We disinfect wards and treatment rooms for hospitals, with our own machines and our own repair crew. We need a mobile robot that disinfects a room by itself with UV-C light and a dry disinfectant mist.

1. We take 600 a year. This is a middle-priced machine, and lamps and mist generators must be replaceable by our crew with hand tools. Lamps, which wear fastest, must come out without removing covers.
2. It drives through gaps of 700 mm and can turn round in them. It is no taller than 1,500 mm.
3. It weighs no more than 70 kg empty and carries 15 litres of disinfectant.
4. It travels at 0.8 m/s, climbs ramps of 3 degrees and keeps driving over dips of 8 mm.
5. The UV-C reaches 200 microwatts per square centimetre at one metre, all round.
6. It gives 0.5 to 1.5 litres of mist an hour, spread all round.
7. It works 4 hours on a charge and recharges unattended within 8 hours. A plug-in lead must also work.
8. The lamps go out when a person comes near from any side.
9. One action on an emergency stop halts it within 0.4 m on a level floor. Releasing the stop must not restart it, and it must not run away on a ramp if power fails.
10. A touch of 20 N on its front stops it.
11. It withstands 250 N from someone leaning on its top, a 250 N blow on the stop, and 150 N forward or 300 N down on its handle.
12. Overfilling or a leak must not wet the electrics.

**Design reasoning**

**What the brief means in forces**

Full, the robot weighs 60 + 15 = 75 kg. On 3 degrees it needs 75 × 9.81 × sin 3° = 38.5 N, plus about 15 N of rolling drag. A stop at 1.2 m/s² from 0.8 m/s takes 0.8² / 2.4 = 0.27 m and 90 N.

**Stacking liquid, light and mist under 1,500 mm**

1. *The tank stands low, between 251 and 540 mm.* A tank in the shoulder would feed the mist chamber without a pump. But 15 kg raised by 0.73 m lifts the full robot's centre of mass by 146 mm and adds 13 N m to the tipping moment of every stop. I accept a small pump.

2. *The mist chamber stands inside the lamp column, behind the reflectors.* Below the lamps, its 160 mm would make the robot 1,349 + 160 = 1,509 mm high.

3. *The frame is decks on posts; the covers hang on it.* The bottom plate is 6 mm steel, the decks are 4 mm steel or aluminium, and the posts are aluminium bar. A 23 mm slot above the base gives the lidar its view, broken only by two 12 mm posts, two rear blocks that carry the harness and drains, and one 2.5 mm lead.

**Grip on an uneven floor**

4. *Two hub motors drive and steer; four casters keep the body level.* Six rigid wheels would leave a driven one hanging over a dip. Sprung casters would tilt the lidar. So each hub motor rides on a milled aluminium carrier with two ball bushings on 12 mm shafts, with 10 mm of travel each way.
   - Two springs of 4.2 N/mm and the unit's own weight put 133 N on each tyre. In an 8 mm dip, 133 − 8 × 8.4 = 66 N remains.
   - The wheel stands 51 mm outside the shafts. Its load puts 133 × 51 / 57 / 2 = 60 N on each bushing's ends.
   - Climbing takes (38.5 + 15) × 0.085 / 2 = 2.3 N m a wheel; the motor is rated at 5. Braking downhill takes 5.5 N m of its 12 N m peak.

**Light all round, from four windows**

5. *Four 36 W twin-tube lamps stand on the diagonals.* Each has a folded mirror-aluminium reflector, which nearly doubles the bare lamp's light by estimate. The windows are unglazed, because ordinary glass and plastics stop 254 nm. Three 3 mm stainless rods guard each window. They unscrew with a pin, and keyholes in the top deck let their upper ends pass, so that first the rods and then the lamp come out through the window.

6. *Four radar sensors on the neck's posts switch the lamps off.* Each sees 120 degrees, and the widest angle between neighbours is 102, so the fields overlap from about 0.9 m off the axis.

**Steady mist from a tank that empties**

7. *Six atomisers work in their own chamber.* In the tank their liquid would vary by 275 mm; here an overflow cup holds it at 60 mm. The pump gives 0.6 L/min, far more than the mist uses, and the rest runs back. A blower drives the mist up a riser to six outlets, 60 degrees apart.

8. *Overfills and leaks have a way out.* The tank is full at 530 mm, where the overflow pipe ends. Its upper float reaches up to that height, so it lifts before, and the speakers sound. An overfilled tank spills over a bend at 580 mm, under the chamber's liquid at 652 mm, and through a valve under the base. A drip tray catches most leaks above the base and has its own drain. Tall grommets keep water out of the harness holes beside it.

**A stop that takes one action**

9. *The shut cover is the button's strike plate.* A bare mushroom can be knocked; a cover that must first be lifted needs two actions. This cover rests on the mushroom, 6.5 degrees out. A palm pushes it flush and moves the button through its 4.5 mm stroke; it trips at 3 mm with 32 N. The driver brakes, then a timer opens the contactor and relays short the motor windings. Twisting the button free starts nothing; that takes a reset on the touchscreen.

10. *The bumper slides 4 mm on two sprung guides and presses two microswitches.* The springs start at 2 × 0.49 N/mm × 10 mm = 10 N, and the switches trip at about 12 N. The bumper's webs land on the switches' shelf, so a harder push bypasses the switches. Its 4 mm can't take up the 75 × 0.8² / 2 = 24 J of full speed. So the computer begins to brake 0.6 m ahead of anything that its sensors see in the way, and goes on at 0.2 m/s, with 1.5 J. Slowing down takes (0.8² − 0.2²) / 2.4 = 0.25 m. Stopping from 0.2 m/s takes another 0.2² / 2.4 = 0.017 m, still more than the 4 mm, so the robot pushes on against what it touches.

**Hands on head and handle**

11. *The head's load goes to the frame.* The neck is screwed to a 5 mm aluminium plate on four posts. A 250 N load on the rim puts at most 250 × 101 / 89.5 = 282 N on one neck screw. The handle's legs bolt to steel brackets on the top deck.

**Power and leads**

12. *A 48 V, 15 Ah pack lies between the wheels and drops out through a hatch.* It charges at 3 A through contacts under the rear or a socket. Leads rise through the rear blocks and past the tank; loops and plugs let the shoulder lift 180 mm before they are parted.

**Making 600 a year**

- Plates, brackets, tray and reflectors: laser-cut and bent, without dedicated tools.
- Skirt, waist and column halves: vacuum-formed ABS, since they are large and plain.
- Covers with bosses, ribs or fine openings: injection-moulded, with draft.
- Tank: rotationally moulded HDPE, a closed hollow without a core.
- Posts and pipes: cut from bar and tube. Filler sleeve, flap and ribs: moulded rubber or silicone.
- Bought: motors, casters, battery, driver, computer, sensors, lamps, ballasts, atomisers, pump, blower and screen.

**Assembly and service**

1. Bolt shafts, casters and electronics tray to the bottom plate; add the wheel units.
2. Build the base deck on the bench with computer, lidar, front shell and bumper. Plug its leads and lower it, then close the rear shell.
3. Fit slot posts, lifting deck, drip tray, tank, skirt and flare.
4. Add middle deck, spill pipe, chamber and riser, then the top deck with its lamps, and the column.
5. Lower the complete shoulder and drive its six screws; close the waist and fit the battery.

For an atomiser, the shoulder and column sleeve lift off and the unit is pulled down and taken out between two reflectors.

**Check against the brief**

1. Service access: met, a lamp after its three rods and two straps, an atomiser after ten screws. Cost: not costed; the many injection moulds weigh heavily at 600 a year, so parts and moulds must be priced before release.
2. Gap and height: met. The rim's front corners sweep a 546 mm circle; height is 1,349 mm.
3. Mass: met, 60 kg. Payload: 15.0 litres as drawn, with almost no spare volume. A tank wall 0.1 mm too thick takes 0.03 litres, so the tank must grow a little.
4. Speed and ramp: met by calculation, with 0.8 / 0.085 = 9.4 rad/s of the motor's 150 / 5 = 30, and 2.3 of its 5 N m. Dips: the driven wheels keep their grip, but at a crawl a sharp 8 mm edge is **missed**. The front casters carry about (736 − 266) / 2 = 235 N, and 50 mm wheels then need 235 × 1.08 = 253 N to climb out, nearly all that rests on the driven tyres. Larger casters are needed; the climb at speed is to be tested. Braking downhill needs a friction of 128.5 / 266 = 0.48, so wet floors are to be tested.
5. UV-C: **missed** between the windows. I estimate 212 in front of a lamp and 135 between windows, both to be tested.
6. Mist rate and spread: to be tested.
7. Running time: **missed**. 720 Wh gives 3.5 hours with lamps (205 W), 3.8 with mist (190 W) and 2 with both. Charging: met on time, 15 / 3 = 5 hours of 8; unattended, it takes a matching dock, which isn't in the model yet and must be designed or bought.
8. Lamps off for people: fields overlap; sensing through the covers is to be tested.
9. Stop: met on restart. On distance, braking takes 0.27 m and leaves (0.4 − 0.27) / 0.8 = 0.16 s for relay and driver to react. Neither that delay nor the grip of 90 / 266 = 0.34 on a damp floor is shown; both must be measured. The one stop sits at the rear, only 346 mm up. Power failure on a ramp: to be tested. The shorted motors should let the robot creep at about 0.08 m/s on 3 degrees; there is no parking brake.
10. Touch: about 12 N in the middle of the bumper. Towards its ends, where the guides may bind, it is to be tested. **Missed** above 176 mm and below 80 mm, where nothing feels a touch, and at the front corners, where the rim stands out beyond the bumper.
11. Loads: the forward push is **missed** where a threshold blocks the casters, since about 70 N can then tip the empty robot. The rest is to be tested; 300 N down on the handle makes 34 N m against about 42 that keep the empty robot down.
12. Liquid: to be tested; an overfill ends on the floor, and with the robot switched off no alarm warns of it.

Other weak spots: the bumper senses touch but absorbs no crash, fingers fit between the guard rods, and the battery needs access from below.

**Next steps**

The model that follows has none of this; all ten hold up its release.

1. Fit fixed anti-tip skids, clear of ramps and dips, more than 150 × 1.13 / 589 = 0.29 m ahead of the centre of mass, with the bumper still foremost; recheck the 700 mm turn, and the push once the robot leans on them. A caster there, with its 20 mm trail and 25 mm radius, could swing out to 0.29 + 2 × 0.02 + 0.025 = 0.355 m and spoil that turn.
2. Add a stop on top of the head, sealed like the camera there, in reach from every side and struck from above: a level blow of 250 N there could tip the robot. Stiffen the head's cap to bear the blow.
3. Add spring-applied wheel brakes with a hand release.
4. Run contact strips round the rim's front and up the covers.
5. Work out a foam bumper; what the sensors miss is still hit at 0.8 m/s, and even from 0.2 m/s the robot runs on for 17 mm.
6. Replace the rods by removable grids that stop fingers.
7. Fit lamps 200 / 135 = 1.5 times as strong, plus the grids' shade and what lamps lose with age.
8. Enlarge pack, bay and charger for light with mist: 360 W now and 72 W more for the stronger lamps take over 432 × 4 / 48 = 36 Ah. At the present pack's 5.5 kg for 15 Ah, the robot then weighs 60 + 5.5 × 21 / 15 = 67.7 kg, so check the 70 kg with a reserve for ageing and the other steps' parts.
9. Build a stand for changing the battery.
10. Fit larger casters and a slightly larger tank, and design or buy the charging dock.

design.py (build123d, millimetres) builds the pieces and their assembly, and ends with product, the parts list, where each made piece names the folder of its shop programs. Its other words: bodies: what moves as one, the first standing still; joins: how the copies of a body hold; joints: a tree, each at 0 in the pose drawn; holds_by: the pair that keeps a setting, or hand, or load; stops: copies that meet at the end of a range; followers: pushed along until they touch; rolls: how it runs on the floor; springs: their two ends; cables: drawn only; order: each copy with the way it comes from, and how far; show: about six seconds of the product at work; along: threaded on before the wire is fixed; bends: pressed aside as the other moves; limbs: a latch, tab or flap that bends as part of its piece; carries: the load of its use; yearly: how many are made in a year; spec: the ratings, loads, sizes and flows of such a product; drives: what moves each axis; tools: tool points with their payload. Part 1 of 4:

FILE: design.py
"""UV-C and dry-mist disinfection robot: a two-wheel base, a tank, a lamp column and a mist head."""

import math
from functools import cache

from build123d import *

# Covers and decks are drawn about the robot's upright axis, at their heights above the floor.

WALL = 3  # all large covers
BOND = 0.1  # glue line
SEAM = 0.2  # between neighbouring covers
TRIMMED = 0.15  # more at the trimmed edge of a formed cover
CLEAR = {3: 3.4, 4: 4.5, 5: 5.5, 6: 6.6}  # clearance holes; a hole of the nominal size is tapped
TAP_DRILL = {3: 2.5, 4: 3.3, 5: 4.2, 6: 5.0}
PITCH = {3: 0.5, 4: 0.7, 5: 0.8, 6: 1.0}
PILOT = 2.3  # for the 2.9 tapping screw
CLINCH = {4: 5.4, 5: 6.4}  # holes for self-clinching nuts
EAR_T = 3  # mounting ears of bought units

# Base covers
BASE_ROWS = [(20, 223, 242), (58, 233.5, 250), (100, 241, 254.5), (160, 246.3, 256), (235, 248.5, 256)]  # height, reach at the sides, reach at the corners
TRIM_TOP, BASE_TOP, BASE_EDGE = 58, 222, 5
COVER_R, COVER_T = 225, 3
COVER_SCREWS = [(sx * 161, sy * 147) for sx in (1, -1) for sy in (1, -1)]
DISC_Z, DISC_R, LIGHT_R, SURROUND_R = 129, 52, 67, 79
RED_X, RED_TOP = (123, 192), 75
BUMPER_TOP, BUMPER_LOW, BUMPER_HEEL, BUMPER_END, BUMPER_GAP = 176, 79.5, 64.5, -97, 1.5
BUMPER_TRAVEL = 4
WEB_Z, WEB_X, WEB_T = (110, 146), (0, 20, -20, 59.5, -59.5), (2.2, 1.4)  # the bumper's inner webs: lying, upright, and their root and edge
RIB_Z, RIB_R, RIB_SPAN = (162, 97), 8, 63  # heights, radius, degrees to each side
RIB_CAP_R, RIB_CAP_L = 10, 14
SONAR_X, SONAR_D, SENSOR_Z = 13.5, 16, 198
IR_X, IR_W, IR_H = (147, 163), 9, 13
SOCKET_Z, SOCKET_D, SOCKET_FACE = 125, 12, 246.5
RIM_Z, RIM_W, RIM_END = 13, 10, 122
TRIM_SCREWS = [(214, 0), (22, 211), (22, -211)]
TRIM_GATE, GATE_RELIEF = (225, 0), 7  # the sprue under a trim's foot, and the bottom plate's hole for its stub

# Skirt, waist and flare: outlines as radius, height, corner radius
SLOT_TOP, WAIST_LOW, WAIST_TOP, FLARE_TOP = 245, 428, 484, 524
COLLAR_R, SKIRT_TOP, FLARE_LOW = 162, 466, 468  # the collars under the waist ring
FORM_PLAY, COLLAR_PAD, COLLAR_HOLE = 1.2, 2, 5  # room for the formed skirt's scatter; rubber washers between collars and posts, and the holes over them
SKIRT = [(246, 235), (234.5, 295, 350), (175.5, WAIST_LOW, 5.5), (COLLAR_R + 1.7, WAIST_LOW, 5), (COLLAR_R - 1, 478)]
WAIST = [(177, 418), (167, 460, 100), (174, 494)]
FLARE = [(COLLAR_R - 0.2, 456), (COLLAR_R + 0.3, WAIST_TOP, 1), (172, WAIST_TOP, 1), (176, 496, 20), (199.5, 513, 16), (200.5, 536)]
SKIRT_SCREW_Z, FLARE_SCREW_Z = 459, 474
WAIST_Z = (WAIST_LOW + 2 * SEAM + TRIMMED, WAIST_TOP - SEAM)  # its trimmed edges; the lower one stands over the skirt's free side
WAIST_SCREW_Z, WAIST_SCREW_ANGLE = 457, 10.5
SKIRT_LEAN = 24
SKIRT_COVER_D, SKIRT_COVER_Z, SKIRT_COVER_R, SKIRT_COVER_ANGLES = 100, 371, 200.7, (-13, 193)
STOP_Z, STOP_R = 346, 211.8
STOP_W, STOP_H, STOP_CORNER, STOP_DEPTH, STOP_LEDGE = 86, 84, 32, 22, -9
FINGER_D, FINGER_AT = 18, 24  # the hole that the cover is pulled open by, to twist the button free
STOP_HINGE, STOP_SILL = (-39.5, 3.5), -37  # the cover's pin (up the slope, outward) and the well's lower edge
STOP_STROKE, MUSHROOM_H = 4.5, 20.5  # the button's travel, and its height over the well's floor
STOP_LIFT = round(math.degrees(math.asin(STOP_STROKE / -STOP_HINGE[0])), 1)  # the shut cover rests on the mushroom, this far out of its well
STOP_SWING = 195.4 - STOP_LIFT  # the open cover lies on the skirt

# Lamp column
COLUMN_R, COLUMN_LOW, COLUMN_TOP = 200, 533, 1033
RECESS_DEPTH, RECESS_Z, RECESS_ANGLE, RECESS_CORNER, RECESS_BEVEL = 8, (555, 1013), 30.5, 18, 8
WINDOW_W, WINDOW_Z, WINDOW_CORNER = 106, (566, 1003), 10
DIAGONALS = (45, 135, 225, 315)
ROD_D, ROD_R, ROD_PITCH = 3, 179, 8.5  # pitch in degrees
TOMMY_D, TOMMY_AT = 1.2, 24  # a cross hole above each rod's foot
KEYHOLE_D, KEYHOLE_R, KEYHOLE_TURN = 8, 177, 2.4  # the eye beside each rod's top, which passes its nut; degrees aside
LIP_PLAY = 0.7  # where a band slips into a cover that comes off

# Shoulder
SHOULDER_LOW, SHOULDER_EDGE, SHOULDER_TOP, SHOULDER_DRAFT = 1047, 1198, 1221, 1.5
CROWN = [(166, 1219.5, 30), (100, SHOULDER_TOP), (0, SHOULDER_TOP)]
CREASE = [(153, 1062), (146, 1072), (141, 1096), (137, 1125), (130, 1154), (119, 1175), (102, 1191), (85, 1199)]  # how far ahead, height
NOSE_Y, NOSE_Z, SCREEN_LEAN, POD_HALF, BROW_R = 211, 1085, 30, 105, 28
PANEL_HALF, PANEL_LOW, PANEL_T = 97, 1089.5, 2
GLASS_W, GLASS_H, GLASS_Z, GLASS_BULGE = 186, 122, 1145, (2, 3)
EYE_X, EYE_D, EYE_Y, EYE_Z, EYE_DIP = 28, 11, -204, 1071, 35  # a field of 58 degrees takes in the floor from 0.52 m ahead
CAMERA_FACE, CAMERA_EARS = -184, (49, -49)
GRILLE_Z, GRILLE_PITCH, GRILLE_SLOT = 1084, 7, 3
GRILLE = [(-86, 84), (-86, 94), (-85, 100), (-83, 104), (-81, 106), (-78, 106), (-75, 105), (-71, 103), (-66, 99), (-60, 94), (-52, 86), (-42, 76)]  # each groove's ends
SHOULDER_SCREW_Z, SHOULDER_SCREW_ANGLES = 1054, (-22, 68, 112, 202)
HANDLE_X, HANDLE_Y, HANDLE_Z, HANDLE_W, HANDLE_H, HANDLE_BEND, HANDLE_ROOT = 135, 244, 1129, 16, 28, 48, 82
HANDLE_FOOT, HANDLE_BOLTS, HANDLE_TOES, ACCESS_D = (140.5, 68), (92, 120), (36, 122), 12  # its brackets, and the plugged holes over their screws
FILLER_Y, FILLER_R, FLAP_HALF, FLAP_Y, FLAP_LOW = 146, 33, 48, 101, 1184

# Head
PLINTH_R, PLINTH_TOP = 79, 1228
HEAD_R, HEAD_BAND, HEAD_WALL, CAP_R, CAP_T = 149, (1277, 1301), 2.5, 101, 2
BOWL = [(47.5, 1210), (48.5, 1243, 14), (122, 1257, 70), (HEAD_R - 0.5, 1273, 8), (HEAD_R + 0.5, 1290)]
DOME = [(HEAD_R + 0.5, 1290), (HEAD_R - 1, 1312, 18), (106, 1334, 100), (35, 1347, 200), (0, 1347)]
NOZZLE_R, NOZZLE_Z, NOZZLE_LEAN, NOZZLE_D, NOZZLE_STEM, NOZZLES = 122, 1325.6, 27.5, 38, 14, 6
NECK_SCREW_R = 41.5  # also the light ring's hole circle
NECK_RING, NECK_GLAND = (95, 2), (49.45, 2.8)  # O-ring round the neck, squeezed 20 %; its gland's radius and height
NECK_PLATE_T, NECK_HUB, NECK_POST_D, NECK_POST_R, NECK_POST_ANGLES = 5, (34, 80), 12, 150, (57, 123, 225, 315)  # the head's way to the frame
RADAR_Z, RADAR_HOLES = 1165, [(-21, 0), (21, 0)]  # presence sensors on the neck's posts
BOARD_T = 1.6
DRAIN_D, TOP_CAMERA_Y, TOP_CAMERA_D, CHIMNEY_H = 24, -50, 14, 12

# Chassis
PLATE_Z, PLATE_T = 32, 6
PLATE_TOP = PLATE_Z + PLATE_T
PLATE_REACH, PLATE_CORNER, PLATE_CORNER_R, PLATE_SETBACK = 240, 263, 140, 14
DECK_Z, LIFT_Z, MIDDLE_Z, TOP_Z, DECK_T = 211, SLOT_TOP, 548, 1040, 4
DECK_R, LIFT_R, UPPER_DECK_R = 228, 237.5, 186
DECK_TOP, LIFT_TOP, MIDDLE_TOP, TOP_TOP = (z + DECK_T for z in (DECK_Z, LIFT_Z, MIDDLE_Z, TOP_Z))
WHEEL_R, WHEEL_W, WHEEL_X = 85, 50, 176
AXLE_D, AXLE_FLATS = 15, 12
CARRIER_X, CARRIER_W, CARRIER_L, CARRIER_Z, CLAMP_HALF, CLAMP_T = 125, 40, 116, (-25, 32), 24, 6  # heights from the axle
SHAFT_D, SHAFT_Y, BUSH_D, TRAVEL = 12, 40, 21, 10  # LM12LUU ball bushings
SHAFT_SPIGOT, SPIGOT_SEAT = (7.98, 4.5), 8  # each shaft stands in a reamed hole of the bottom plate
SPRING_WIRE, SPRING_D, SPRING_COILS, SPRING_FREE = 2.2, 19, 12, 103
CASTER_X, CASTER_Y, CASTER_H, CASTER_R, CASTER_TRAIL, CASTER_HOLES = 122, 150, 68, 25, 20, 18
HAT_HALF, HAT_W, HAT_FOOT, HAT_T, HAT_POST = 50, 52, 77, 3, 36
BATTERY, HATCH_T = (150, 240, 80), 3
BATTERY_SOCKET, PLUG_WAY = (-35, 30), (34, 156)  # the socket's place and width; width and reach of the notch that its plug drops through
TRAY_HALF, TRAY_Y, TRAY_H, TRAY_T, TRAY_FLANGE = 77, (-145, 125), 84, 2, (60, 48)
DRIVER = (150, 97, 32)
LIDAR_Y, LIDAR_BASE_D, LIDAR_D, LIDAR_PLATE = -112, 88, 54, (130, 66, 3)
STAY_X, STAY_T = (200, 244), 6
BLOCK_R, BLOCK_SPAN, BLOCK_ANGLE, HARNESS_D = (172, 209), 22, 30, 24  # the slot's rear blocks
GUIDE_X, GUIDE_Z, GUIDE_SEAT, GUIDE_WEB = 90, 128, -218, -196  # the bumper's guide bosses and their bracket
GUIDE_L, GUIDE_BORE, GUIDE_NOSE, GUIDE_FLANGE, GUIDE_THREAD = 30, 6.6, 8, (14, 2), 10  # shoulder screw and bush, M10 x 1
SWITCH_X, SWITCH_SEAT, SWITCH_AT, SWITCH_BODY = 50, -226, (42, -204), (27.8, 10.3, 15.9)  # the boss, and the switch that it presses
SHELF_HALF, SHELF_EDGE = 62, -221  # the switches' shelf, which also stops the bumper's middle
RING_D, RING_BORE, RING_SEAT = 136, 70, 226  # the light ring board, and where it lies behind a side lens
POWER_BOARD, RELAY_BOARD, CONTROLLER = (164, 76), (140, 86), (92, 62)
POWER_PLUGS = {**{name: (21 * k - 63, 27) for k, name in enumerate(("mist", "lamps", "drive", "logic", "battery", "socket", "dock"))}, "contactor": (-10.5, -14), "sense": (64, -30), "precharge": (-66, -11)}
RELAY_PLUGS = {
    "driver": (62, 10), "motor": (59.5, -10), "release": (47, 24),  # these on both sides
    "lamps in": (20, 35), "lamps out": (36, 35), **{name: (12 * k - 50, -37) for k, name in enumerate(("coil", "stop", "supply", "control", "interlock", "enable", "precharge"))},
}
CONTROLLER_PLUGS = {"supply": (-39, 0), "bus": (39, -4), "status": (39, 11), **{f"{kind}{k}": (14 * k - 42, y) for kind, y in (("out", 24), ("in", -23.5)) for k in range(1, 6)}}
RING_PLUG = (0, -57)

# Tank, mist chamber and lamps
POST_D, UPPER_POST_R = 20, 160
LOWER_POST_R = COLLAR_R - WALL - COLLAR_PAD - POST_D / 2
TANK_HALF, TANK_CORNER, TANK_Z, TANK_WALL = 125, 70, (251, 540), 4  # 15 litres up to the ends of its pipes
PIPE_D, PIPE_WALL, SEAL_D, PIPE_Y, HOSE_D = 20, 2, 25, 122, 6
NOSE_D, NOSE_L, WEEP_D = 17, 4, 2  # the overflow pipe's lead-in, and the hole (0.12 L/min) that empties the chamber once the pump stops
SPILL_D, SPILL_WALL, SPILL_SEAL_D, SPILL_BEND, SPILL_HOSE = 16, 1, 20, 32, 19
SPILL_AT, SPILL_ANGLE, SPILL_LOW, SPILL_OUTLET = (56, 137), 252, 520, (122, 80)
PROBE_D, PROBE_STEM, HOSE_HOLE = 16, 12, 10
DRIP_T, DRIP_H, DRIP_R, SLEEVE_H = 1.9, 25, 169, 20  # the drip tray reaches out under the collars; the grommets beside it stand high
NIPPLE_D, DRIP_HOSE, DRIP_HOLE, DRIP_OUTLET = 15, 12, 16, (-122, 80)  # its drain passes 1.4 L/min, twice what the pump gives
CUP_D, CUP_H, CUP_WALL, CUP_SOCKET = 54, 20, 1.6, 8  # on the overflow pipe
CHAMBER_R, CHAMBER_Z, CHAMBER_WALL, PILLAR_R = 78, (590, 750), 2.5, 93
CHAMBER_COLLAR, CHAMBER_GATE, GATE_BOSS_D = 10, (0, -24), 4.4  # the sprue is cut off on a boss, level with the collar's end
O_RING, GLAND = (150, 3.5), (2.9, 5.5)  # squeezed 17 %, fills 58 %
GLAND_LEAD, GLAND_LEAD_ANGLE, GLAND_EDGE = 2, 18, 0.5  # the O-ring's lead-in to ISO 3601-2, and the radius on its edges
LIQUID_DEPTH, TRANSDUCER_R, TRANSDUCER_D, TRANSDUCER_STEM = 60, 42, 26, 21
RISER_D, RISER_WALL, RISER_TOP, SPIGOT_D, BLOWER_Y = 63, 3, 1212, 52, -56
REFLECTOR_BACK = 126
REFLECTOR_WING = [(REFLECTOR_BACK, 25, 2), (139, 43, 2), (150, 54, 2), (178, 55)]  # outward, across; its two facets mirror the lamp out to the window's edge
REFLECTOR = [(r, -y, *corner) for r, y, *corner in REFLECTOR_WING[::-1]] + REFLECTOR_WING
LAMP_R, LAMP_TOP, LAMP_L, TUBE_D, TUBE_Y = 147, 982, 415, 17.5, 10  # 36 W twin tube, 2G11 base
CLAMP_Z, CLIP_Z, HOLDER_Z, BALLAST_Z = 945, 600, 996, 860


def polar(r, angle):
    return r * math.cos(math.radians(angle)), r * math.sin(math.radians(angle))


def corners(x, y, about=(0, 0)):
    """The four corners of a hole pattern."""
    return [(about[0] + sx * x, about[1] + sy * y) for sx in (1, -1) for sy in (1, -1)]


def contour(points, inset=0.0, closed=False):
    """Lines and arcs through points (x, y, corner radius), moved to their left by inset."""
    spots = [Vector(p[0], p[1]) for p in points]
    ways = [(b - a).normalized() for a, b in zip(spots, spots[1:] + spots[:1])]
    stations = []
    for i, (spot, point) in enumerate(zip(spots, points)):
        before = ways[i - 1] if closed or i else ways[0]
        after = ways[i] if closed or i < len(spots) - 1 else before
        turn = math.atan2(before.cross(after).Z, before.dot(after))
        left = Vector(-before.Y - after.Y, before.X + after.X).normalized()
        apex = spot + left * (inset / math.cos(turn / 2))
        radius = max(point[2] - math.copysign(1, turn) * inset, 0) if len(point) > 2 else 0
        reach = radius * math.tan(abs(turn) / 2)
        crest = apex + left * math.copysign(radius / math.cos(turn / 2) - radius, turn)
        stations.append((apex - before * reach, crest, apex + after * reach))
    edges = []
    for i, (start, crest, end) in enumerate(stations):
        if (end - start).length > 1e-6:
            edges.append(Edge.make_three_point_arc(start, crest, end))
        following = stations[(i + 1) % len(stations)][0]
        if (closed or i < len(stations) - 1) and (following - end).length > 1e-6:
            edges.append(Edge.make_line(end, following))
    return edges


def outline(points, inset=0.0):
    """The face inside points, which run anticlockwise."""
    return Face(Wire(contour(points, inset, closed=True)))


def strip(points, near, far):
    """The section of a wall or bent sheet between two insets of a line."""
    a, b = contour(points, near), contour(points, far)
    return Face(Wire([*a, *b, Edge.make_line(a[0] @ 0, b[0] @ 0), Edge.make_line(a[-1] @ 1, b[-1] @ 1)]))


def prism(face, plane, start, end):
    """A face laid on a plane and drawn along its normal from start to end."""
    return Solid.extrude(plane.offset(start) * face, plane.z_dir * (end - start))


def spun(face):
    """A section (radius, height) turned about Z; its seam lies toward the rear left."""
    return Solid.revolve(Plane.XZ * face, 360, Axis.Z).rotate(Axis.Z, 100)


def filled(points, inset=0.0):
    """The round body inside a rising outline."""
    edges = contour(points, inset)
    low, high = edges[0] @ 0, edges[-1] @ 1
    rest = [high, Vector(0, high.Y), Vector(0, low.Y), low]
    return spun(Face(Wire([*edges, *(Edge.make_line(a, b) for a, b in zip(rest, rest[1:]) if (a - b).length > 1e-6)])))


def block(x, y, z):
    return Solid.make_box(x[1] - x[0], y[1] - y[0], z[1] - z[0], Plane((x[0], y[0], z[0])))


def slab(low, high):
    return block((-400, 400), (-400, 400), (low, high))


def rod(d, start, way, length, draft=0.0):
    """A round bar, boss or bore; with draft it narrows along its way."""
    plane = Plane(origin=start, z_dir=way)
    if draft:
        return Solid.make_cone(d / 2, d / 2 - length * math.tan(math.radians(draft)), length, plane)
    return Solid.make_cylinder(d / 2, length, plane)


def upright(d, at, low, high):
    return rod(d, (*at, low), (0, 0, 1), high - low)


def radial(d, angle, z, inner, outer):
    return rod(d, (*polar(inner, angle), z), (*polar(1, angle), 0), outer - inner)


def rounded(x, y, radius):
    """The corner points of a rectangle with round corners."""
    return [(x[0], y[0], radius), (x[1], y[0], radius), (x[1], y[1], radius), (x[0], y[1], radius)]


def tapered(points, plane, *levels):
    """An outline drawn through levels (height, inset), for draft."""
    return Solid.make_loft([plane.offset(h) * outline(points, inset).outer_wire() for h, inset in levels], ruled=True)


def thread(size, start, way, depth):
    """A blind tapped hole with its deeper core hole."""
    return [rod(size, start, way, depth), rod(TAP_DRILL[size], start, way, depth + 3 * PITCH[size])]


def holes(d, points, low=-1, high=1400):
    cut(*(upright(d, p, low, high) for p in points))


def turned(points, angle):
    return [tuple(Vector(*p).rotate(Axis.Z, angle))[:2] for p in points]


def cut(*shapes):
    add(list(shapes), mode=Mode.SUBTRACT)


def keep(shape):
    add(shape, mode=Mode.INTERSECT)


X, Y, Z = Vector(1, 0, 0), Vector(0, 1, 0), Vector(0, 0, 1)
FRONT, SIDE = Plane.XZ, Plane.YZ  # FRONT's normal points ahead, to -y


# ---------------------------------------------------------------- Base covers


def base_plan(z, side, corner):
    """The base's outline at one height: a circle pulled out toward four corners."""
    angles = [135 + 15 * k for k in range(24)]
    points = [Vector(*polar((side + corner) / 2 - (corner - side) / 2 * math.cos(math.radians(4 * a)), a), z) for a in angles]
    return Wire([Edge.make_spline(points, periodic=True, parameters=list(range(25)))])


@cache
def base_skin(inset=0.0):
    return Solid.make_loft([base_plan(z, side - inset, corner - inset) for z, side, corner in BASE_ROWS])


@cache
def base_body(inset=0.0):
    """The skin's front, closed by a shallow crown with a round edge."""
    with BuildPart() as body:
        add(base_skin(inset))
        # The crown's axis lies behind the seam, which gives the front half its draft.
        rings = [(285, 10), (285, BASE_TOP - 7.5 - inset), (COVER_R - 16, BASE_TOP + 2 - inset)]
        keep(Solid.make_loft([Wire.make_ellipse(r + 18, r, Plane((0, 18, z), x_dir=Y, z_dir=Z)) for r, z in rings], ruled=True))
        keep(block((-300, 300), (-300, 10), (0, 260)))
        fillet([e for e in body.edges() if all(p.Z > 205 and math.hypot(p.X, p.Y) > 235 for p in (e @ 0, e @ 0.5, e @ 1))], BASE_EDGE - inset)
    return body.part


def surround(grow=0.0):
    """The dark band, rising round a side disc, as seen from the side."""
    top = DISC_Z + SURROUND_R
    return outline([(-300, 0), (300, 0), (300, TRIM_TOP), (SURROUND_R, TRIM_TOP, 18), (SURROUND_R, top, SURROUND_R), (-SURROUND_R, top, SURROUND_R), (-SURROUND_R, TRIM_TOP, 18), (-300, TRIM_TOP)], -grow)


def red_field(side, grow=0.0):
    face = outline([(RED_X[0], TRIM_TOP - 10), (RED_X[1] + 2, TRIM_TOP - 10), (RED_X[1] - 1, RED_TOP, 9), (RED_X[0] + 1, RED_TOP, 2)], -grow)
    return prism(face if side > 0 else face.mirror(Plane.YZ), FRONT, 100, 300)


def bumper_field(gap=0.0, end=BUMPER_END):
    """Where the bumper lies: it steps down outside the red windows."""
    step = RED_X[1] + 6
    front = outline([(-300, 40), (-step - 8, 40), (-step + 4, BUMPER_LOW, 12), (step - 4, BUMPER_LOW, 12), (step + 8, 40), (300, 40), (300, 200), (-300, 200)], -gap)
    side = outline([(-300, BUMPER_HEEL - 2 - gap), (end, BUMPER_HEEL + 0.5 - gap, 10), (end, BUMPER_TOP - 1.5 + gap, 6), (-300, BUMPER_TOP + 1 + gap)])
    return prism(front, FRONT, 50, 290) & prism(side, SIDE, -290, 290)


@cache
def base_half():
    """What the front and the rear shell share, drawn facing ahead."""
    with BuildPart() as half:
        add(base_body())
        cut(base_body(WALL), upright(2 * (COVER_R + SEAM), (0, 0), 200, 240))
        keep(block((-300, 300), (-300, -SEAM / 2), (TRIM_TOP, 240)))
        cut(prism(surround(SEAM).moved(Pos(0, -SEAM)), SIDE, -300, 300))
        for side in (1, -1):
            # A floor behind each red window, and a lug that lies on the deck
            add((red_field(side, 3) & slab(TRIM_TOP, 100) & base_skin(2.5)) - base_skin(5))
            cut(red_field(side, SEAM) - base_skin(2.5))
            x, y = side * COVER_SCREWS[0][0], -COVER_SCREWS[0][1]
            low, high = DECK_TOP + 0.35, BASE_TOP - COVER_T - 0.35
            lug = prism(outline([(y - 70, low - 0.8), (y + 7, low), (y + 7, high), (y - 70, high + 0.8)]), SIDE, x - 20, x + 20)
            add(lug & prism(outline([(x - 9, y - 70), (x + 9, y - 70), (x + 8, y + 7, 7), (x - 8, y + 7, 7)]), Plane.XY, 200, 230) & base_skin(1.5))
    return half.part


def lug_holes():
    return [upright(CLEAR[4], p, 205, 225) for p in COVER_SCREWS if p[1] < 0]


def make_front_shell(drilled=True):
    with BuildPart() as shell:
        add(base_half())
        cut(bumper_field(BUMPER_GAP, BUMPER_END + BUMPER_TRAVEL + 1))
        with BuildSketch(FRONT.offset(150)):
            with Locations((SONAR_X, SENSOR_Z), (-SONAR_X, SENSOR_Z)):
                Circle(SONAR_D / 2 + 1)
            with Locations([(side * x, SENSOR_Z) for x in IR_X for side in (1, -1)]):
                RectangleRounded(IR_W, IR_H, 1.5)
        extrude(amount=120, mode=Mode.SUBTRACT)
        if drilled:
            cut(*lug_holes())
    return shell.part


def make_rear_shell(drilled=True):
    with BuildPart() as shell:
        add(base_half())
        add(rod(27, (0, -SOCKET_FACE + 3.5, SOCKET_Z), -Y, 3.5, 5))  # flat seats for the charging socket and its nut
        cut(rod(24, (0, -235, SOCKET_Z), -Y, SOCKET_FACE - 238, 2), rod(SOCKET_D + 0.2, (0, -200, SOCKET_Z), -Y, 70))
        if drilled:
            cut(*lug_holes())
    return shell.part


def make_base_trim():
    with BuildPart() as trim:
        add(base_skin())
        cut(base_skin(WALL), rod(2 * LIGHT_R + 2 * SEAM, (200, 0, DISC_Z), X, 70))
        keep(prism(surround(), SIDE, SEAM / 2, 290) & slab(PLATE_TOP, 240))
        for x, y in TRIM_SCREWS:  # feet
            foot = prism(outline([(x - 8, y - 7, 4), (x + 30, y - 8), (x + 30, y + 8), (x - 8, y + 7, 4)] if not y else rounded((x - 8, x + 8), sorted((y * 0.96, y * 1.2)), 3)), Plane.XY, PLATE_TOP, PLATE_TOP + WALL)
            add(foot & base_skin(1.5))
            cut(upright(5, (x, y), PLATE_TOP - 1, PLATE_TOP + 5))
    return trim.part


def make_side_lens():
    axis = (200, 0, DISC_Z)
    with BuildPart() as lens:
        add(rod(2 * LIGHT_R + 9, axis, X, 70))
        keep(base_skin())
        cut(rod(2 * LIGHT_R + 20, axis, X, 70) - rod(2 * LIGHT_R, axis, X, 70) - base_skin(WALL + BOND))
        cut(rod(2 * DISC_R + 2 * SEAM, axis, X, 70) - base_skin(2 + BOND))
        spots = [(y, DISC_Z - z) for y, z in (polar(NECK_SCREW_R, a) for a in (90, 210, 330))]
        cut(base_skin(4.5) - [rod(6.6, (260, *p), -X, 260 - RING_SEAT, 0.6) for p in spots])
        cut(*(rod(PILOT, (RING_SEAT, *p), X, 9) for p in spots))
    return lens.part


def make_side_disc():
    with BuildPart() as disc:
        add(rod(2 * DISC_R, (200, 0, DISC_Z), X, 70))
        keep(base_skin())
        cut(base_skin(2))
    return disc.part


def red_window(side):
    with BuildPart() as window:
        add(red_field(side) & slab(TRIM_TOP + SEAM, 100))
        keep(base_skin())
        cut(base_skin(2.5 - BOND))
    return window.part


def make_red_window_right():
    return red_window(1)


def make_red_window_left():
    return red_window(-1)


def bumper_webs():
    """Two lying webs make a beam of the skin. The upright ones land on the switches' shelf as the guides bottom,
    so that a hit in the middle presses the switches no further"""
    edge, root, tip = SHELF_EDGE - BUMPER_TRAVEL, -243, -205
    half = [(150, root), (150, -214), (125, tip - 1, 20), (SHELF_HALF + 3, edge, 20)]
    plan = prism(outline(half + [(-x, *rest) for x, *rest in half[::-1]]), Plane.XY, 0, BUMPER_TOP)
    wedge = lambda middle, end: [(root, middle - WEB_T[0] / 2), (end, middle - WEB_T[1] / 2), (end, middle + WEB_T[1] / 2), (root, middle + WEB_T[0] / 2)]
    lying = [prism(outline(wedge(z, tip)), SIDE, -160, 160) & plan for z in WEB_Z]
    return lying + [prism(outline([(u, y) for y, u in wedge(x, edge)[::-1]]), Plane.XY, *WEB_Z) for x in WEB_X]


def make_bumper():
    spots = [(side * x, y, GUIDE_Z) for x, y in ((GUIDE_X, GUIDE_SEAT), (SWITCH_X, SWITCH_SEAT)) for side in (1, -1)]
    with BuildPart() as bumper:
        add(bumper_field())
        keep(base_skin())
        # Bosses for the guides' M5 inserts, drawn as melted in, and for the switches
        cut(base_skin(WALL) - [rod(12, Vector(p) - Y * 30, Y, 30, 1) for p in spots] - bumper_webs())
        cut(*(rod(6.05, p, -Y, 11 if abs(p[0]) == GUIDE_X else 12, 0.6) for p in spots))
    return bumper.part


def rib_path(z):
    """The skin's outline at a height, across the front."""
    ring = base_skin() & Face.make_rect(700, 700, Plane.XY.offset(z))
    edge = ring.edges()[0]
    return [edge.closest_points(Edge.make_line((0, 0, z), (*polar(400, 270 + RIB_SPAN * k / 6), z)))[0] for k in range(-6, 7)]


def bumper_rib(z):
    path = Edge.make_spline(rib_path(z))
    stations = [(8 + (path.length - 16) * k / 20) / path.length for k in range(21)]
    cap = spun(outline([(0, 0), (RIB_CAP_R - 2.5, 0, 5), (RIB_CAP_R, 7, 6), (RIB_CAP_R, RIB_CAP_L, 1.5), (0, RIB_CAP_L)]))
    with BuildPart() as rib:
        add(Solid.make_loft([Wire.make_circle(RIB_R, Plane(path @ u, x_dir=(path % u).cross(-Z), z_dir=path % u)) for u in stations]))
        add([Plane(path @ u, x_dir=Z, z_dir=path % u * way) * cap for u, way in ((0, 1), (1, -1))])
        cut(base_skin(-BOND))
    return rib.part


def make_upper_rib():
    return bumper_rib(RIB_Z[0])


def make_lower_rib():
    return bumper_rib(RIB_Z[1])


def plate_plan(inset=0.0):
    """The bottom plate's rounded square: four flat arcs and four corner arcs."""
    c = (PLATE_CORNER - PLATE_CORNER_R) / math.sqrt(2)
    gap = PLATE_REACH - c - PLATE_CORNER_R
    flat = PLATE_CORNER_R + (c * c + gap * gap) / (2 * gap)
    way = Vector(c - PLATE_REACH + flat, c).normalized()
    meet = Vector(c, c) + way * (PLATE_CORNER_R - inset)
    side = Edge.make_three_point_arc((meet.X, -meet.Y), (PLATE_REACH - inset, 0), meet)
    corner = Edge.make_three_point_arc(meet, polar(PLATE_CORNER - inset, 45), (meet.Y, meet.X))
    return Wire([e.rotate(Axis.Z, a) for a in (0, 90, 180, 270) for e in (side, corner)])


def make_rim():
    with BuildPart() as rim:
        extrude(Face(plate_plan(-RIM_W)).moved(Pos(0, 0, RIM_Z)), PLATE_TOP - RIM_Z, dir=Z)
        fillet(rim.edges().filter_by(GeomType.CIRCLE), 6)
        cut(prism(Face(plate_plan(-BOND)), Plane.XY, PLATE_Z, 50), prism(Face(plate_plan(8)), Plane.XY, 0, 50))
        cut(prism(Face(plate_plan(-3)), Plane.XY, 0, PLATE_Z - 4))  # hollow behind its face
        keep(prism(outline([(-300, 0), (RIM_END - 26, 0), (RIM_END, 28, 10), (RIM_END, 50), (-300, 50)]), SIDE, -300, 300))
    return rim.part


# ---------------------------------------------------------------- Skirt, waist and flare

STOP_FACE = Plane(origin=(0, STOP_R, STOP_Z), x_dir=(-1, 0, 0), z_dir=(0, *polar(1, SKIRT_LEAN)))
SKIRT_COVER_FACE = Plane(origin=(0, SKIRT_COVER_R, SKIRT_COVER_Z), x_dir=STOP_FACE.x_dir, z_dir=STOP_FACE.z_dir)
SKIRT_COVER_PLACES = [Rot(0, 0, a - 90) * SKIRT_COVER_FACE.location for a in SKIRT_COVER_ANGLES]
STOP_FIELD = rounded((-STOP_W / 2, STOP_W / 2), (-STOP_H / 2, STOP_H / 2), STOP_CORNER)
WAIST_SCREW_ANGLES = (-WAIST_SCREW_ANGLE, 180 + WAIST_SCREW_ANGLE)


def make_skirt():
    with BuildPart() as skirt:
        add(spun(strip(SKIRT, 0, WALL)))
        keep(slab(SLOT_TOP, SKIRT_TOP))
        cut(prism(outline(STOP_FIELD, -SEAM), STOP_FACE, -15, 10))
        cut(*(upright(SKIRT_COVER_D + 2 * SEAM, (0, 0), -15, 10).moved(place) for place in SKIRT_COVER_PLACES))
        cut(*(radial(COLLAR_HOLE, a, SKIRT_SCREW_Z, 150, 170) for a in DIAGONALS))
        cut(*(radial(PILOT, a, WAIST_SCREW_Z, 150, 170) for a in WAIST_SCREW_ANGLES))
    return skirt.part


def under_skirt(inset):
    """What lies deeper than inset under the skirt's skin, about a side cover's own axes."""
    return filled(SKIRT, inset).rotate(Axis.Z, 170).moved(SKIRT_COVER_FACE.location.inverse())


def make_skirt_cover():
    """Flush with the skirt."""
    with BuildPart() as cover:
        add(rod(SKIRT_COVER_D + 0.4, (0, 0, -16), Z, 20, 1) & under_skirt(0))
        add(rod(SKIRT_COVER_D + 8, (0, 0, -16), Z, 20, 1) & under_skirt(WALL + BOND))
        cut(under_skirt(WALL + 2.1), rod(SKIRT_COVER_D - 4, (0, 0, -16), Z, 20, 1) & under_skirt(2.2))
    return cover.part


def stop_field(inset, sill=STOP_SILL):
    """The stop button's well, flattened along its lower edge for the hinge."""
    return outline(STOP_FIELD, inset) & outline(rounded((-60, 60), (sill, 60), 0))


def stop_hollow(radius, *levels):
    """A hollow in the well or its cover, with a round edge at its floor, the first level."""
    hollow = tapered(STOP_FIELD, Plane.XY, *levels)
    return hollow.fillet(radius, hollow.edges().filter_by_position(Axis.Z, levels[0][0] - 0.1, levels[0][0] + 0.1))


def make_stop_well(drilled=True):
    v, w = STOP_HINGE
    under = lambda inset: filled(SKIRT, inset).rotate(Axis.Z, 170).moved(STOP_FACE.location.inverse())
    with BuildPart() as well:
        add(tapered(STOP_FIELD, Plane.XY, (-STOP_DEPTH, 3.6), (STOP_LEDGE - 2.5, 3.1), (STOP_LEDGE - 1, 0.5), (0.5, 0.3)) & under(WALL + 1))
        add(tapered(STOP_FIELD, Plane.XY, (-10, 0), (0.5, 0.2)) - under(WALL + 1))  # the rim, which stands through the skirt
        add((under(WALL + BOND) - under(WALL + 2.3)) & prism(outline(STOP_FIELD, -6), Plane.XY, -25, 5))  # glue flange
        pocket = stop_hollow(1.2, (-STOP_DEPTH + 2.5, 5.9), (STOP_LEDGE + 1, 5.5)) + stop_hollow(0.8, (STOP_LEDGE, 2.6), (2, 2.4))
        cut(pocket & prism(outline([(STOP_SILL + 0.6, -36), (60, -36), (60, 6), (STOP_SILL - 0.1, 6)]), SIDE, -60, 60), upright(22.3, (0, 0), -40, 0))
        ear = outline([(v - 2.3, 0), (v + 2.5, 0), (v + 2.4, w + 2.4, 2.3), (v - 2.3, w + 2.4, 2.3)])
        add([prism(ear, SIDE, *span) for span in ((8.3, 12), (-12, -8.3))])
        if drilled:
            cut(rod(1.98, (-15, v, w), X, 30))
    return well.part


def make_stop_cover(drilled=True):
    """The stop's strike plate: a blow on the shut cover trips the button under it. It is drawn pushed home, flush with the well."""
    v, w = STOP_HINGE
    with BuildPart() as cover:
        extrude(stop_field(3, STOP_SILL + 0.5).moved(Pos(0, 0, -2)), 2.5, dir=Z)
        # The knuckle is round, so that the cover swings right down and gives a hand no lever on its pin.
        add(prism(outline([(v - 2.8, w + 2.8, 2.8), (v - 2.8, w - 2.8, 2.8), (v + 3, w - 2.8), (v + 3, 0), (v + 9, 0), (v + 1, w + 2.8, 2.8)]), SIDE, -8, 8))
        # A wall stiffens it and closes the gap; its far edge lands on the well's ledge as the button's stroke ends
        wall = tapered(STOP_FIELD, Plane.XY, (STOP_LEDGE, 3.7), (-2, 3)) - stop_hollow(1, (-2, 5.1), (STOP_LEDGE, 4.9))
        add(wall & prism(outline([(STOP_SILL + 2, -2), (STOP_SILL + 5, STOP_LEDGE + 2), (FINGER_AT, STOP_LEDGE), (60, STOP_LEDGE), (60, -2)]), SIDE, -60, 60))
        tip = 2.5 - STOP_DEPTH + MUSHROOM_H - STOP_STROKE
        add(prism(outline([(-0.75, -2), (-0.65, tip, 0.6), (0.65, tip, 0.6), (0.75, -2)]), SIDE, -7, 7))  # the rib that bears on the mushroom
        holes(FINGER_D, [(0, FINGER_AT)], -5, 5)
        if drilled:
            cut(rod(2.2, (-15, v, w), X, 30))
    return cover.part


def make_waist_rear():
    with BuildPart() as half:
        add(spun(strip(WAIST, 0, WALL)).rotate(Axis.Z, 170))
        keep(block((-200, 200), (TRIMMED, 200), WAIST_Z))
    return half.part


def make_waist_front():
    with BuildPart() as half:
        add(spun(strip(WAIST, 0, WALL)))
        keep(block((-200, 200), (-200, -TRIMMED), WAIST_Z))
        cut(*(radial(3.2, a, WAIST_SCREW_Z, 160, 180) for a in WAIST_SCREW_ANGLES))
    return half.part


def make_waist_tongue():
    """Bonded in the rear half, it takes the front half's screw"""
    with BuildPart() as tongue:
        add(filled(WAIST, WALL + 0.03))
        keep(block((100, 200), (-38, 38), (WAIST_SCREW_Z - 6, WAIST_SCREW_Z + 6)))
        cut(filled(SKIRT, -FORM_PLAY), *(radial(PILOT, side * WAIST_SCREW_ANGLE, WAIST_SCREW_Z, 160, 180) for side in (1, -1)))
    return tongue.part


def make_flare(drilled=True):
    with BuildPart() as flare:
        add(spun(strip(FLARE, 0, WALL)))
        keep(slab(FLARE_LOW, FLARE_TOP - SEAM))
        if drilled:
            cut(*(radial(CLEAR[4], a, FLARE_SCREW_Z, 150, 170) for a in DIAGONALS))
    return flare.part


def band_section(r, low, high, down, up, play=(BOND, BOND)):
    """A grey band with a lip behind the cover below and the cover above; its mould parts at the top edge."""
    under, over = (r - WALL - p for p in play)
    back = min(under, over) - 1.4
    return outline([(back + 0.25, low - down), (under - 0.1, low - down), (under, low), (r - 0.25, low), (r, high), (over, high), (over - 0.15, high + up), (back + 0.15, high + up), (back, high)])


def make_lower_band():
    with BuildPart() as band:
        add(spun(band_section(COLUMN_R, FLARE_TOP, COLUMN_LOW, 2, 8, (LIP_PLAY, BOND))))
    return band.part


BAND_SCREWS = [polar(177, a) for a in SHOULDER_SCREW_ANGLES]
BAND_HOLE = 5  # for M4, wide enough for the scatter of the band's shrinkage

def make_upper_band(drilled=True):
    shelf = TOP_TOP
    with BuildPart() as band:
        add(spun(band_section(COLUMN_R, COLUMN_TOP, SHOULDER_LOW, 8, 13, (BOND, LIP_PLAY))))
        # Four shelves lie on the top deck; pads on them take the shoulder's screws
        tab = prism(outline([(169, -16, 8), (205, -24), (205, 24), (169, 16, 8)]), Plane.XY, shelf, SHOULDER_LOW) & upright(2 * COLUMN_R - 8.5, (0, 0), shelf, SHOULDER_LOW)
        add([tab.rotate(Axis.Z, a) for a in SHOULDER_SCREW_ANGLES])
        pad = Solid.make_loft([Wire(contour(rounded((190 + d, 196.75 - d), (-4.5 + d, 4.5 - d), 1), closed=True)).moved(Pos(0, 0, z)) for d, z in ((0, SHOULDER_LOW), (0.2, SHOULDER_LOW + 12))])
        add([pad.rotate(Axis.Z, a) for a in SHOULDER_SCREW_ANGLES])
        cut(*(upright(BAND_HOLE, p, shelf - 1, shelf + 5) for p in BAND_SCREWS))
        if drilled:
            cut(*(radial(PILOT, a, SHOULDER_SCREW_Z, 188, 200) for a in SHOULDER_SCREW_ANGLES))
    return band.part


# ---------------------------------------------------------------- Lamp column


def recess_edge(r, shrink, flat=None):
    """The outline of a window's recess, wrapped on a cylinder about +X, or laid flat at a distance."""
    half = math.radians(RECESS_ANGLE) * COLUMN_R
    edges = contour(rounded((-half, half), RECESS_Z, RECESS_CORNER), shrink, closed=True)

    def wrap(p):
        x, y = polar(r, math.degrees(p.X / COLUMN_R))
        return Vector(flat or x, y, p.Y)

    return Wire([Edge.make_spline([wrap(e @ (k / 6)) for k in range(7)], [wrap(e @ u + e % u * 0.001) - wrap(e @ u) for u in (0, 1)]) for e in edges])


def recess_profile(inset):
    """The soft step down into a recess: radius, and distance inside its outline."""
    rise, run = RECESS_DEPTH / 2 + 0.5, RECESS_BEVEL / 2 + 1
    for u in (k / 2 for k in range(-4, 5)):
        slope = math.atan(rise / run / math.cosh(u) ** 2)
        yield COLUMN_R - RECESS_DEPTH / 2 + rise * math.tanh(u) - inset * math.cos(slope), RECESS_BEVEL / 2 - run * u - inset * math.sin(slope)


@cache
def column_body(inset=0.0):
    """The column with the two front recesses; the inside also serves as the forming tool."""
    profile = list(recess_profile(inset))
    rings = [recess_edge(*p) for p in profile]
    inner, outer = recess_edge(*profile[0], 140), recess_edge(*profile[-1], 220)
    skins = Shell.make_loft([inner, rings[0]], ruled=True), Shell.make_loft(rings), Shell.make_loft([rings[-1], outer], ruled=True)
    recess = Solid(Shell([Face(inner), *(f for skin in skins for f in skin.faces()), Face(outer)])).fix()
    recess -= upright(2 * (COLUMN_R - RECESS_DEPTH - inset), (0, 0), 500, 1100).rotate(Axis.Z, 180)
    with BuildPart() as body:
        add(upright(2 * (COLUMN_R - inset), (0, 0), COLUMN_LOW - 40, COLUMN_TOP + 40).rotate(Axis.Z, 90))
        cut(*(recess.rotate(Axis.Z, a) for a in (225, 315)))
    return body.part


WINDOW = rounded((-WINDOW_W / 2, WINDOW_W / 2), WINDOW_Z, WINDOW_CORNER)


def make_column_half():
    with BuildPart() as half:
        add(column_body())
        cut(column_body(WALL))
        keep(block((-250, 250), (-250, -TRIMMED), (COLUMN_LOW + TRIMMED, COLUMN_TOP - TRIMMED)))
        cut(*(prism(outline(WINDOW), SIDE, 160, 210).rotate(Axis.Z, a) for a in (225, 315)))
    return half.part


# ---------------------------------------------------------------- Shoulder

SHOULDER = [(COLUMN_R + 0.1, SHOULDER_LOW - 10), (COLUMN_R - SHOULDER_DRAFT, SHOULDER_EDGE, 6), *CROWN]
LEAN = math.radians(SCREEN_LEAN)


def screen_ahead(z):
    return NOSE_Y - (z - NOSE_Z) * math.tan(LEAN)


SCREEN_FACE = Plane(origin=(0, -screen_ahead(GLASS_Z), GLASS_Z), x_dir=(1, 0, 0), z_dir=(0, -math.cos(LEAN), math.sin(LEAN)))
BROW = [(150, SHOULDER_TOP), (-screen_ahead(SHOULDER_TOP), SHOULDER_TOP, BROW_R), (-screen_ahead(1070), 1070)]  # the grey panel from the side


@cache
def crease_line():
    return Edge.make_spline([Vector(-y, z) for y, z in CREASE])


def pod_field():
    """All that lies ahead of the crease."""
    line = crease_line()
    rest = [line @ 1, Vector((line @ 1).X, 1240), Vector(-280, 1240), Vector(-280, CREASE[0][1] - 1.3), line @ 0]
    return prism(Face(Wire([line, *(Edge.make_line(a, b) for a, b in zip(rest, rest[1:]))])), SIDE, -250, 250)


@cache
def crease_at(z):
    """Where the crease crosses a height: how far to the side and ahead."""
    z = min(max(z, CREASE[0][1]), CREASE[-1][1])
    (y0, z0), (y1, z1) = next((a, b) for a, b in zip(CREASE, CREASE[1:]) if z <= b[1])
    ahead = y0 + (y1 - y0) * (z - z0) / (z1 - z0)
    r = COLUMN_R - SHOULDER_DRAFT * (z - SHOULDER_LOW) / (SHOULDER_EDGE - SHOULDER_LOW)
    return math.sqrt(r * r - ahead * ahead), ahead


def blend(a, b, width):
    """The lesser of two, with the corner between them rounded."""
    return min(a, b) - max(width - abs(a - b), 0) ** 2 / (4 * width)


def pod_ahead(x, z, inset):
    """How far the pod stands ahead of the axis: the screen's face, a cheek or the chin, whichever is least."""

    def face(x, z):
        return screen_ahead(z) + 0.4

    def cheek(x, z):
        side, ahead = crease_at(z)
        return ahead + (side - x) * (screen_ahead(z) - ahead) / (side - POD_HALF)

    def chin(x, z):
        rise = (NOSE_Y - math.sqrt(COLUMN_R**2 - min(x, POD_HALF) ** 2)) / (NOSE_Z - CREASE[0][1])
        return math.sqrt(COLUMN_R**2 - min(x, 170) ** 2) + (z - CREASE[0][1]) * rise

    def inside(f):
        slopes = (f(abs(x) + 1, z) - f(abs(x) - 1, z)) / 2, (f(abs(x), z + 4) - f(abs(x), z - 4)) / 8
        return f(abs(x), z) - inset * math.hypot(1, *slopes)

    fade = min(max((crease_at(z)[0] - abs(x)) / 50, 0), 1)
    brow = max(z + inset / 2 - (SHOULDER_TOP - 18), 0) ** 2 / 30 * fade * fade * (3 - 2 * fade)
    return blend(blend(inside(face), inside(cheek), 7 - inset), inside(chin), 6 - inset) - brow


@cache
def pod_body(inset=0.0):
    sections = []
    for z in range(CREASE[0][1] - 5, SHOULDER_TOP + 6, 5):
        side = crease_at(z)[0] + 10
        half = [0, 25, 50, 70, 84, 92, 98, 103, *(108 + (side - 108) * k / 6 for k in range(7))]
        points = [Vector(x, -pod_ahead(x, z, inset), z) for x in [-x for x in half[:0:-1]] + half]
        back = [points[-1], Vector(side, -30 + inset, z), Vector(-side, -30 + inset, z), points[0]]
        steps = [0, 2.2, 4.4, 6.2, 7.6, 8.6, *(9.5 + 0.9 * k for k in range(9))]
        face = Edge.make_spline(points, parameters=[-s for s in steps[:0:-1]] + steps)
        sections.append(Wire([face, *(Edge.make_line(a, b) for a, b in zip(back, back[1:]))]))
    edge, crest = Vector(*SHOULDER[1][:2]), Vector(*CROWN[0][:2])
    foot = edge + (edge - crest) * 2
    return Solid.make_loft(sections) & filled([(foot.X, 1000), (foot.X, foot.Y), *CROWN], inset)


def panel_field(grow=0.0):
    """The grey panel as seen from ahead."""
    return prism(outline([(-PANEL_HALF, PANEL_LOW, 15), (PANEL_HALF, PANEL_LOW, 15), (PANEL_HALF, 1240), (-PANEL_HALF, 1240)], -grow), FRONT, 0, 260)


def behind_panel(inset):
    return prism(Face(Wire(contour([*BROW, (150, 1070)], inset, closed=True))), SIDE, -120, 120)


EYE_FACE = Plane(origin=(0, EYE_Y, EYE_Z), x_dir=(1, 0, 0), z_dir=(0, *polar(1, 180 + EYE_DIP)))
EYES = [(x, 0) for x in (-EYE_X, 0, EYE_X)]


def make_screen_pod(drilled=True):
    with BuildPart() as pod:
        add(pod_body())
        cut(pod_body(WALL) - [rod(7.4, (x, CAMERA_FACE - 20, EYE_Z), Y, 20, 1) for x in CAMERA_EARS])  # bosses for the stereo camera
        cut(*(rod(PILOT, (x, CAMERA_FACE, EYE_Z), -Y, 9) for x in CAMERA_EARS))
        keep(pod_field())
        ledge = panel_field(3) & slab(PANEL_LOW - 2, 1200) & behind_panel(PANEL_T + BOND)  # carries the panel
        add(ledge - behind_panel(PANEL_T + 2.6))
        cut(panel_field(SEAM) - behind_panel(PANEL_T + BOND), panel_field(-7), panel_field(SEAM) & slab(1200, 1240))
        if drilled:
            cut(*(EYE_FACE * upright(EYE_D, p, -12, 5) for p in EYES))
    return pod.part


LCD_W, LCD_H = 165, 100  # a 7-inch panel behind the glass


def make_screen_panel():
    with BuildPart() as panel:
        add(prism(strip(BROW, 0, PANEL_T), SIDE, -120, 120))
        keep(panel_field())
        cut(upright(2 * (PLINTH_R + SEAM), (0, 0), 1200, 1240))
        opening = SCREEN_FACE * outline(rounded((-LCD_W / 2 - 1, LCD_W / 2 + 1), (-LCD_H / 2 - 1, LCD_H / 2 + 2.5), 2))
        pull = (SCREEN_FACE.z_dir + Z).normalized()
        cut(Solid.extrude(opening.moved(Pos(pull)), pull * -6))
    return panel.part


NECK_SCREWS = [polar(NECK_SCREW_R, a) for a in (90, 210, 330)]
NECK_LEAD, NECK_RING_LEAD, NECK_LEAD_HOLE = polar(NECK_SCREW_R, 270), (0, -73), 7
NECK_FLOOR = SHOULDER_TOP - PANEL_T - BOND
FLAP_STUDS = [(side * 30, FLAP_Y + 6) for side in (1, -1)]
HANDLE_FEET = [(side * HANDLE_FOOT[0], HANDLE_FOOT[1]) for side in (1, -1)]


def grille(side):
    """Grooves in one flank; over the speaker they go through."""
    inner = filled(SHOULDER, 1.5)
    grooves, slits = [], []
    for row, span in enumerate(GRILLE):
        z = GRILLE_Z + row * GRILLE_PITCH
        reach = sorted((side * 150, side * 210))
        grooves.append(prism(outline(rounded(span, (z - GRILLE_SLOT / 2, z + GRILLE_SLOT / 2), GRILLE_SLOT / 2)), SIDE, *reach) - inner)
        if 2 <= row <= 8:
            slits.append(block(reach, (-24, 24), (z - 0.75, z + 0.75)))
    return slits, grooves


HANDLE_SECTION = rounded((-HANDLE_W / 2, HANDLE_W / 2), (-HANDLE_H / 2, HANDLE_H / 2), 4)


def sunk_floor(grow, low, high):
    """Where the panel and the neck lie in the shoulder's top."""
    r, half = PLINTH_R + grow, PANEL_HALF + grow
    meet = math.sqrt(r * r - grow * grow)
    points = [(-meet, grow), (-half, grow), (-half, -120), (half, -120), (half, grow), (meet, grow)]
    return prism(Face(Wire([Edge.make_three_point_arc(points[-1], (0, r), points[0]), *contour(points)])), Plane.XY, low, high)


def make_shoulder_shell(drilled=True):
    with BuildPart() as shell:
        add(filled(SHOULDER))
        cut(filled(SHOULDER, WALL))
        keep(slab(SHOULDER_LOW, 1240))
        add(sunk_floor(WALL, NECK_FLOOR - WALL, NECK_FLOOR))
        cut(sunk_floor(SEAM, NECK_FLOOR, 1230))
        cut(pod_field())
        cut(upright(66, (0, 0), 1200, 1230), upright(2 * FILLER_R, (0, FILLER_Y), 1190, 1230), upright(6, NECK_LEAD, 1200, 1230), upright(5, NECK_RING_LEAD, 1200, 1230))
        cut(*(upright(3.2, p, 1200, 1230) for p in NECK_SCREWS), *(upright(5, p, 1200, 1230) for p in FLAP_STUDS), *(upright(ACCESS_D, p, 1200, 1230) for p in HANDLE_FEET))
        for tools in (*grille(1), *grille(-1)):
            cut(*tools)
        cut(*(prism(outline(HANDLE_SECTION, -0.5).moved(Pos(side * HANDLE_X, HANDLE_Z)), FRONT, -200, -100) for side in (1, -1)))
        if drilled:
            cut(*(radial(3.2, a, SHOULDER_SCREW_Z, 190, 205) for a in SHOULDER_SCREW_ANGLES))
    return shell.part


def make_handle():
    path = [(HANDLE_X, HANDLE_ROOT), (HANDLE_X, HANDLE_Y, HANDLE_BEND), (-HANDLE_X, HANDLE_Y, HANDLE_BEND), (-HANDLE_X, HANDLE_ROOT)]
    with BuildPart() as handle:
        sweep(FRONT.offset(-HANDLE_ROOT) * outline(HANDLE_SECTION).moved(Pos(HANDLE_X, 0)), Wire(contour(path)))
        cut(*(rod(6, (-200, y, 0), X, 400) for y in HANDLE_BOLTS))  # M6
    return handle.part


FUNNEL_FLOOR, SPOUT_D, SPOUT_L = 1180, 15.8, 24
FILLER_TOP = FUNNEL_FLOOR - SPOUT_L - 6


def funnel_cone(inset):
    """Leans toward the filler pipe; inset 0 is its outside."""
    return Solid.make_loft([Wire.make_circle(r + 2 - inset, Plane((0, y, z))) for r, y, z in ((15, PIPE_Y + 8, FUNNEL_FLOOR + inset), (FILLER_R + 1, FILLER_Y, 1224))])


def make_funnel():
    with BuildPart() as funnel:
        add(upright(2 * FILLER_R + 14, (0, FILLER_Y), 1190, 1230) - filled(SHOULDER, WALL + 2.1).rotate(Axis.Z, 170))
        add([funnel_cone(0), rod(SPOUT_D, (0, PIPE_Y, FUNNEL_FLOOR), -Z, SPOUT_L, 0.6)])
        keep(filled(SHOULDER, WALL + BOND).rotate(Axis.Z, 170))
        cut(funnel_cone(2), rod(12, (0, PIPE_Y, FUNNEL_FLOOR + 3), -Z, SPOUT_L + 7, 0.6))
    return funnel.part


def make_filler_sleeve():
    """Grips the pipe's top and the funnel's spout; its mouth catches the spout 5 mm off as the shoulder comes down"""
    pipe_r, throat = PIPE_D / 2 - 0.25, SPOUT_D / 2 - 0.5
    with BuildPart() as sleeve:
        add(spun(outline([(pipe_r + 0.8, -14), (pipe_r + 2.5, -14), (pipe_r + 3, 19), (15.5, 27), (13, 27), (throat + 0.1, 18), (throat, 0), (pipe_r, 0), (pipe_r + 0.1, -12.5)])))
    return sleeve.part


def make_filler_plug():
    with BuildPart() as plug:
        add(spun(outline([(0, -9), (5.2, -9), (6.2, -7), (6.3, 0), (6.8, 0), (6.8, 3), (0, 3)])))  # 5 % over its bore
        add(prism(outline([(-5, 2), (5, 2), (5, 22, 4.9), (-5, 22, 4.9)]), FRONT, -1.25, 1.25))  # pull tab
    return plug.part


def make_filler_flap():
    """Silicone; it bends up behind its two barbed studs."""
    field = prism(outline([(-FLAP_HALF, FLAP_Y, 5), (FLAP_HALF, FLAP_Y, 5), (FLAP_HALF, 260), (-FLAP_HALF, 260)]), Plane.XY, 1150, 1240)
    tip = prism(outline([(-60, 1240), (-60, 1207), (-38, FLAP_LOW, 20), (-7, FLAP_LOW, 2), (0, FLAP_LOW - 6, 4), (7, FLAP_LOW, 2), (38, FLAP_LOW, 20), (60, 1207), (60, 1240)]), FRONT, -260, -50)
    with BuildPart() as flap:
        add(filled(SHOULDER, -2).rotate(Axis.Z, 170))
        cut(filled(SHOULDER, -0.05).rotate(Axis.Z, 170))
        keep(field & tip)
        stud = spun(outline([(0, -7), (2, -7), (3, -4.4), (2.6, -3.6), (2.6, 1), (0, 1)]))
        add([stud.moved(Pos(*p, SHOULDER_TOP)) for p in FLAP_STUDS])
    return flap.part


# ---------------------------------------------------------------- Head

NECK_LOW = NECK_FLOOR + BOARD_T
PLINTH = [(PLINTH_R, NECK_FLOOR), (PLINTH_R - 1, PLINTH_TOP, 4), (48.4, PLINTH_TOP)]


def make_neck_diffuser():
    """Bonded all round its foot and sealed on the neck, it sheds what runs down the head over the shoulder."""
    bore, (gland, height) = PLINTH[-1][0], NECK_GLAND
    roof, low, top = NECK_LOW + height, NECK_LOW + 0.2, PLINTH_TOP - 1.8
    with BuildPart() as ring:
        add(spun(strip(PLINTH, 0, 1.8)))
        add(spun(outline([(bore, top), (bore + 0.05, roof), (gland - 0.02, roof), (gland + 0.02, low), (gland + 1.2, low), (gland + 1.3, top)])))  # the O-ring's gland
        keep(slab(NECK_FLOOR + BOND, 1240))
    return ring.part


NECK_PLATE_Z = NECK_FLOOR - WALL - NECK_PLATE_T
NECK_POSTS = [polar(NECK_POST_R, a) for a in NECK_POST_ANGLES]


def make_neck_plate():
    """The neck's screws draw it under the shoulder's top. It lands on four posts, which take a hand on the head to the top deck"""
    end = NECK_POST_R + 8
    arm = outline([(0, -42), (end, -11, 9), (end, 11, 9), (0, 42)])
    with BuildPart() as plate:
        with BuildSketch(Plane.XY.offset(NECK_PLATE_Z)) as plan:
            Circle(NECK_HUB[1])
            add([arm.rotate(Axis.Z, a) for a in NECK_POST_ANGLES])
            fillet([v for v in plan.vertices() if abs(math.hypot(v.X, v.Y) - NECK_HUB[1]) < 0.01 and abs(v.Y) > 1], 12)
        extrude(amount=NECK_PLATE_T)
        holes(2 * NECK_HUB[0], [(0, 0)])
        holes(CLEAR[3], NECK_SCREWS)
        holes(NECK_LEAD_HOLE, [NECK_LEAD])
        cut(prism(outline(rounded((-5, 5), (-NECK_HUB[1] - 10, NECK_RING_LEAD[1] + 5), 4.9)), Plane.XY, NECK_PLATE_Z, NECK_FLOOR))  # clears the ring lead's seal
    return plate.part


def make_head_bowl():
    spigot = SPIGOT_D / 2 + 0.15
    with BuildPart() as bowl:
        add(filled(BOWL))
        keep(slab(NECK_LOW, HEAD_BAND[0]))
        boss = tapered(rounded((NECK_SCREW_R - 4, 54), (-4, 4), 3.9), Plane.XY, (NECK_LOW, 0), (NECK_LOW + CHIMNEY_H, 0.2))
        bosses = [boss.rotate(Axis.Z, a) for a in (90, 210, 270, 330)]  # the front one lifts the camera lead's hole above the condensate
        cut((filled(BOWL, HEAD_WALL) & slab(NECK_LOW + WALL, 1300)) - bosses)
        # The spigot reaches into the riser, so that drops run back
        add(rod(2 * spigot, (0, 0, NECK_LOW), -Z, 24, 0.6))
        cut(rod(2 * spigot - 4, (0, 0, NECK_LOW + WALL + 1), -Z, 30, 0.6), upright(5, NECK_LEAD, 1210, 1240))
        cut(*(upright(PILOT, p, NECK_LOW, NECK_LOW + 10.2) for p in NECK_SCREWS))
    return bowl.part


def make_head_band():
    with BuildPart() as band:
        add(spun(band_section(HEAD_R, *HEAD_BAND, 1.5, 3)))
    return band.part


NOZZLE_FACE = Plane(origin=(0, -NOZZLE_R, NOZZLE_Z), x_dir=(1, 0, 0), z_dir=(0, -math.sin(math.radians(NOZZLE_LEAN)), math.cos(math.radians(NOZZLE_LEAN))))
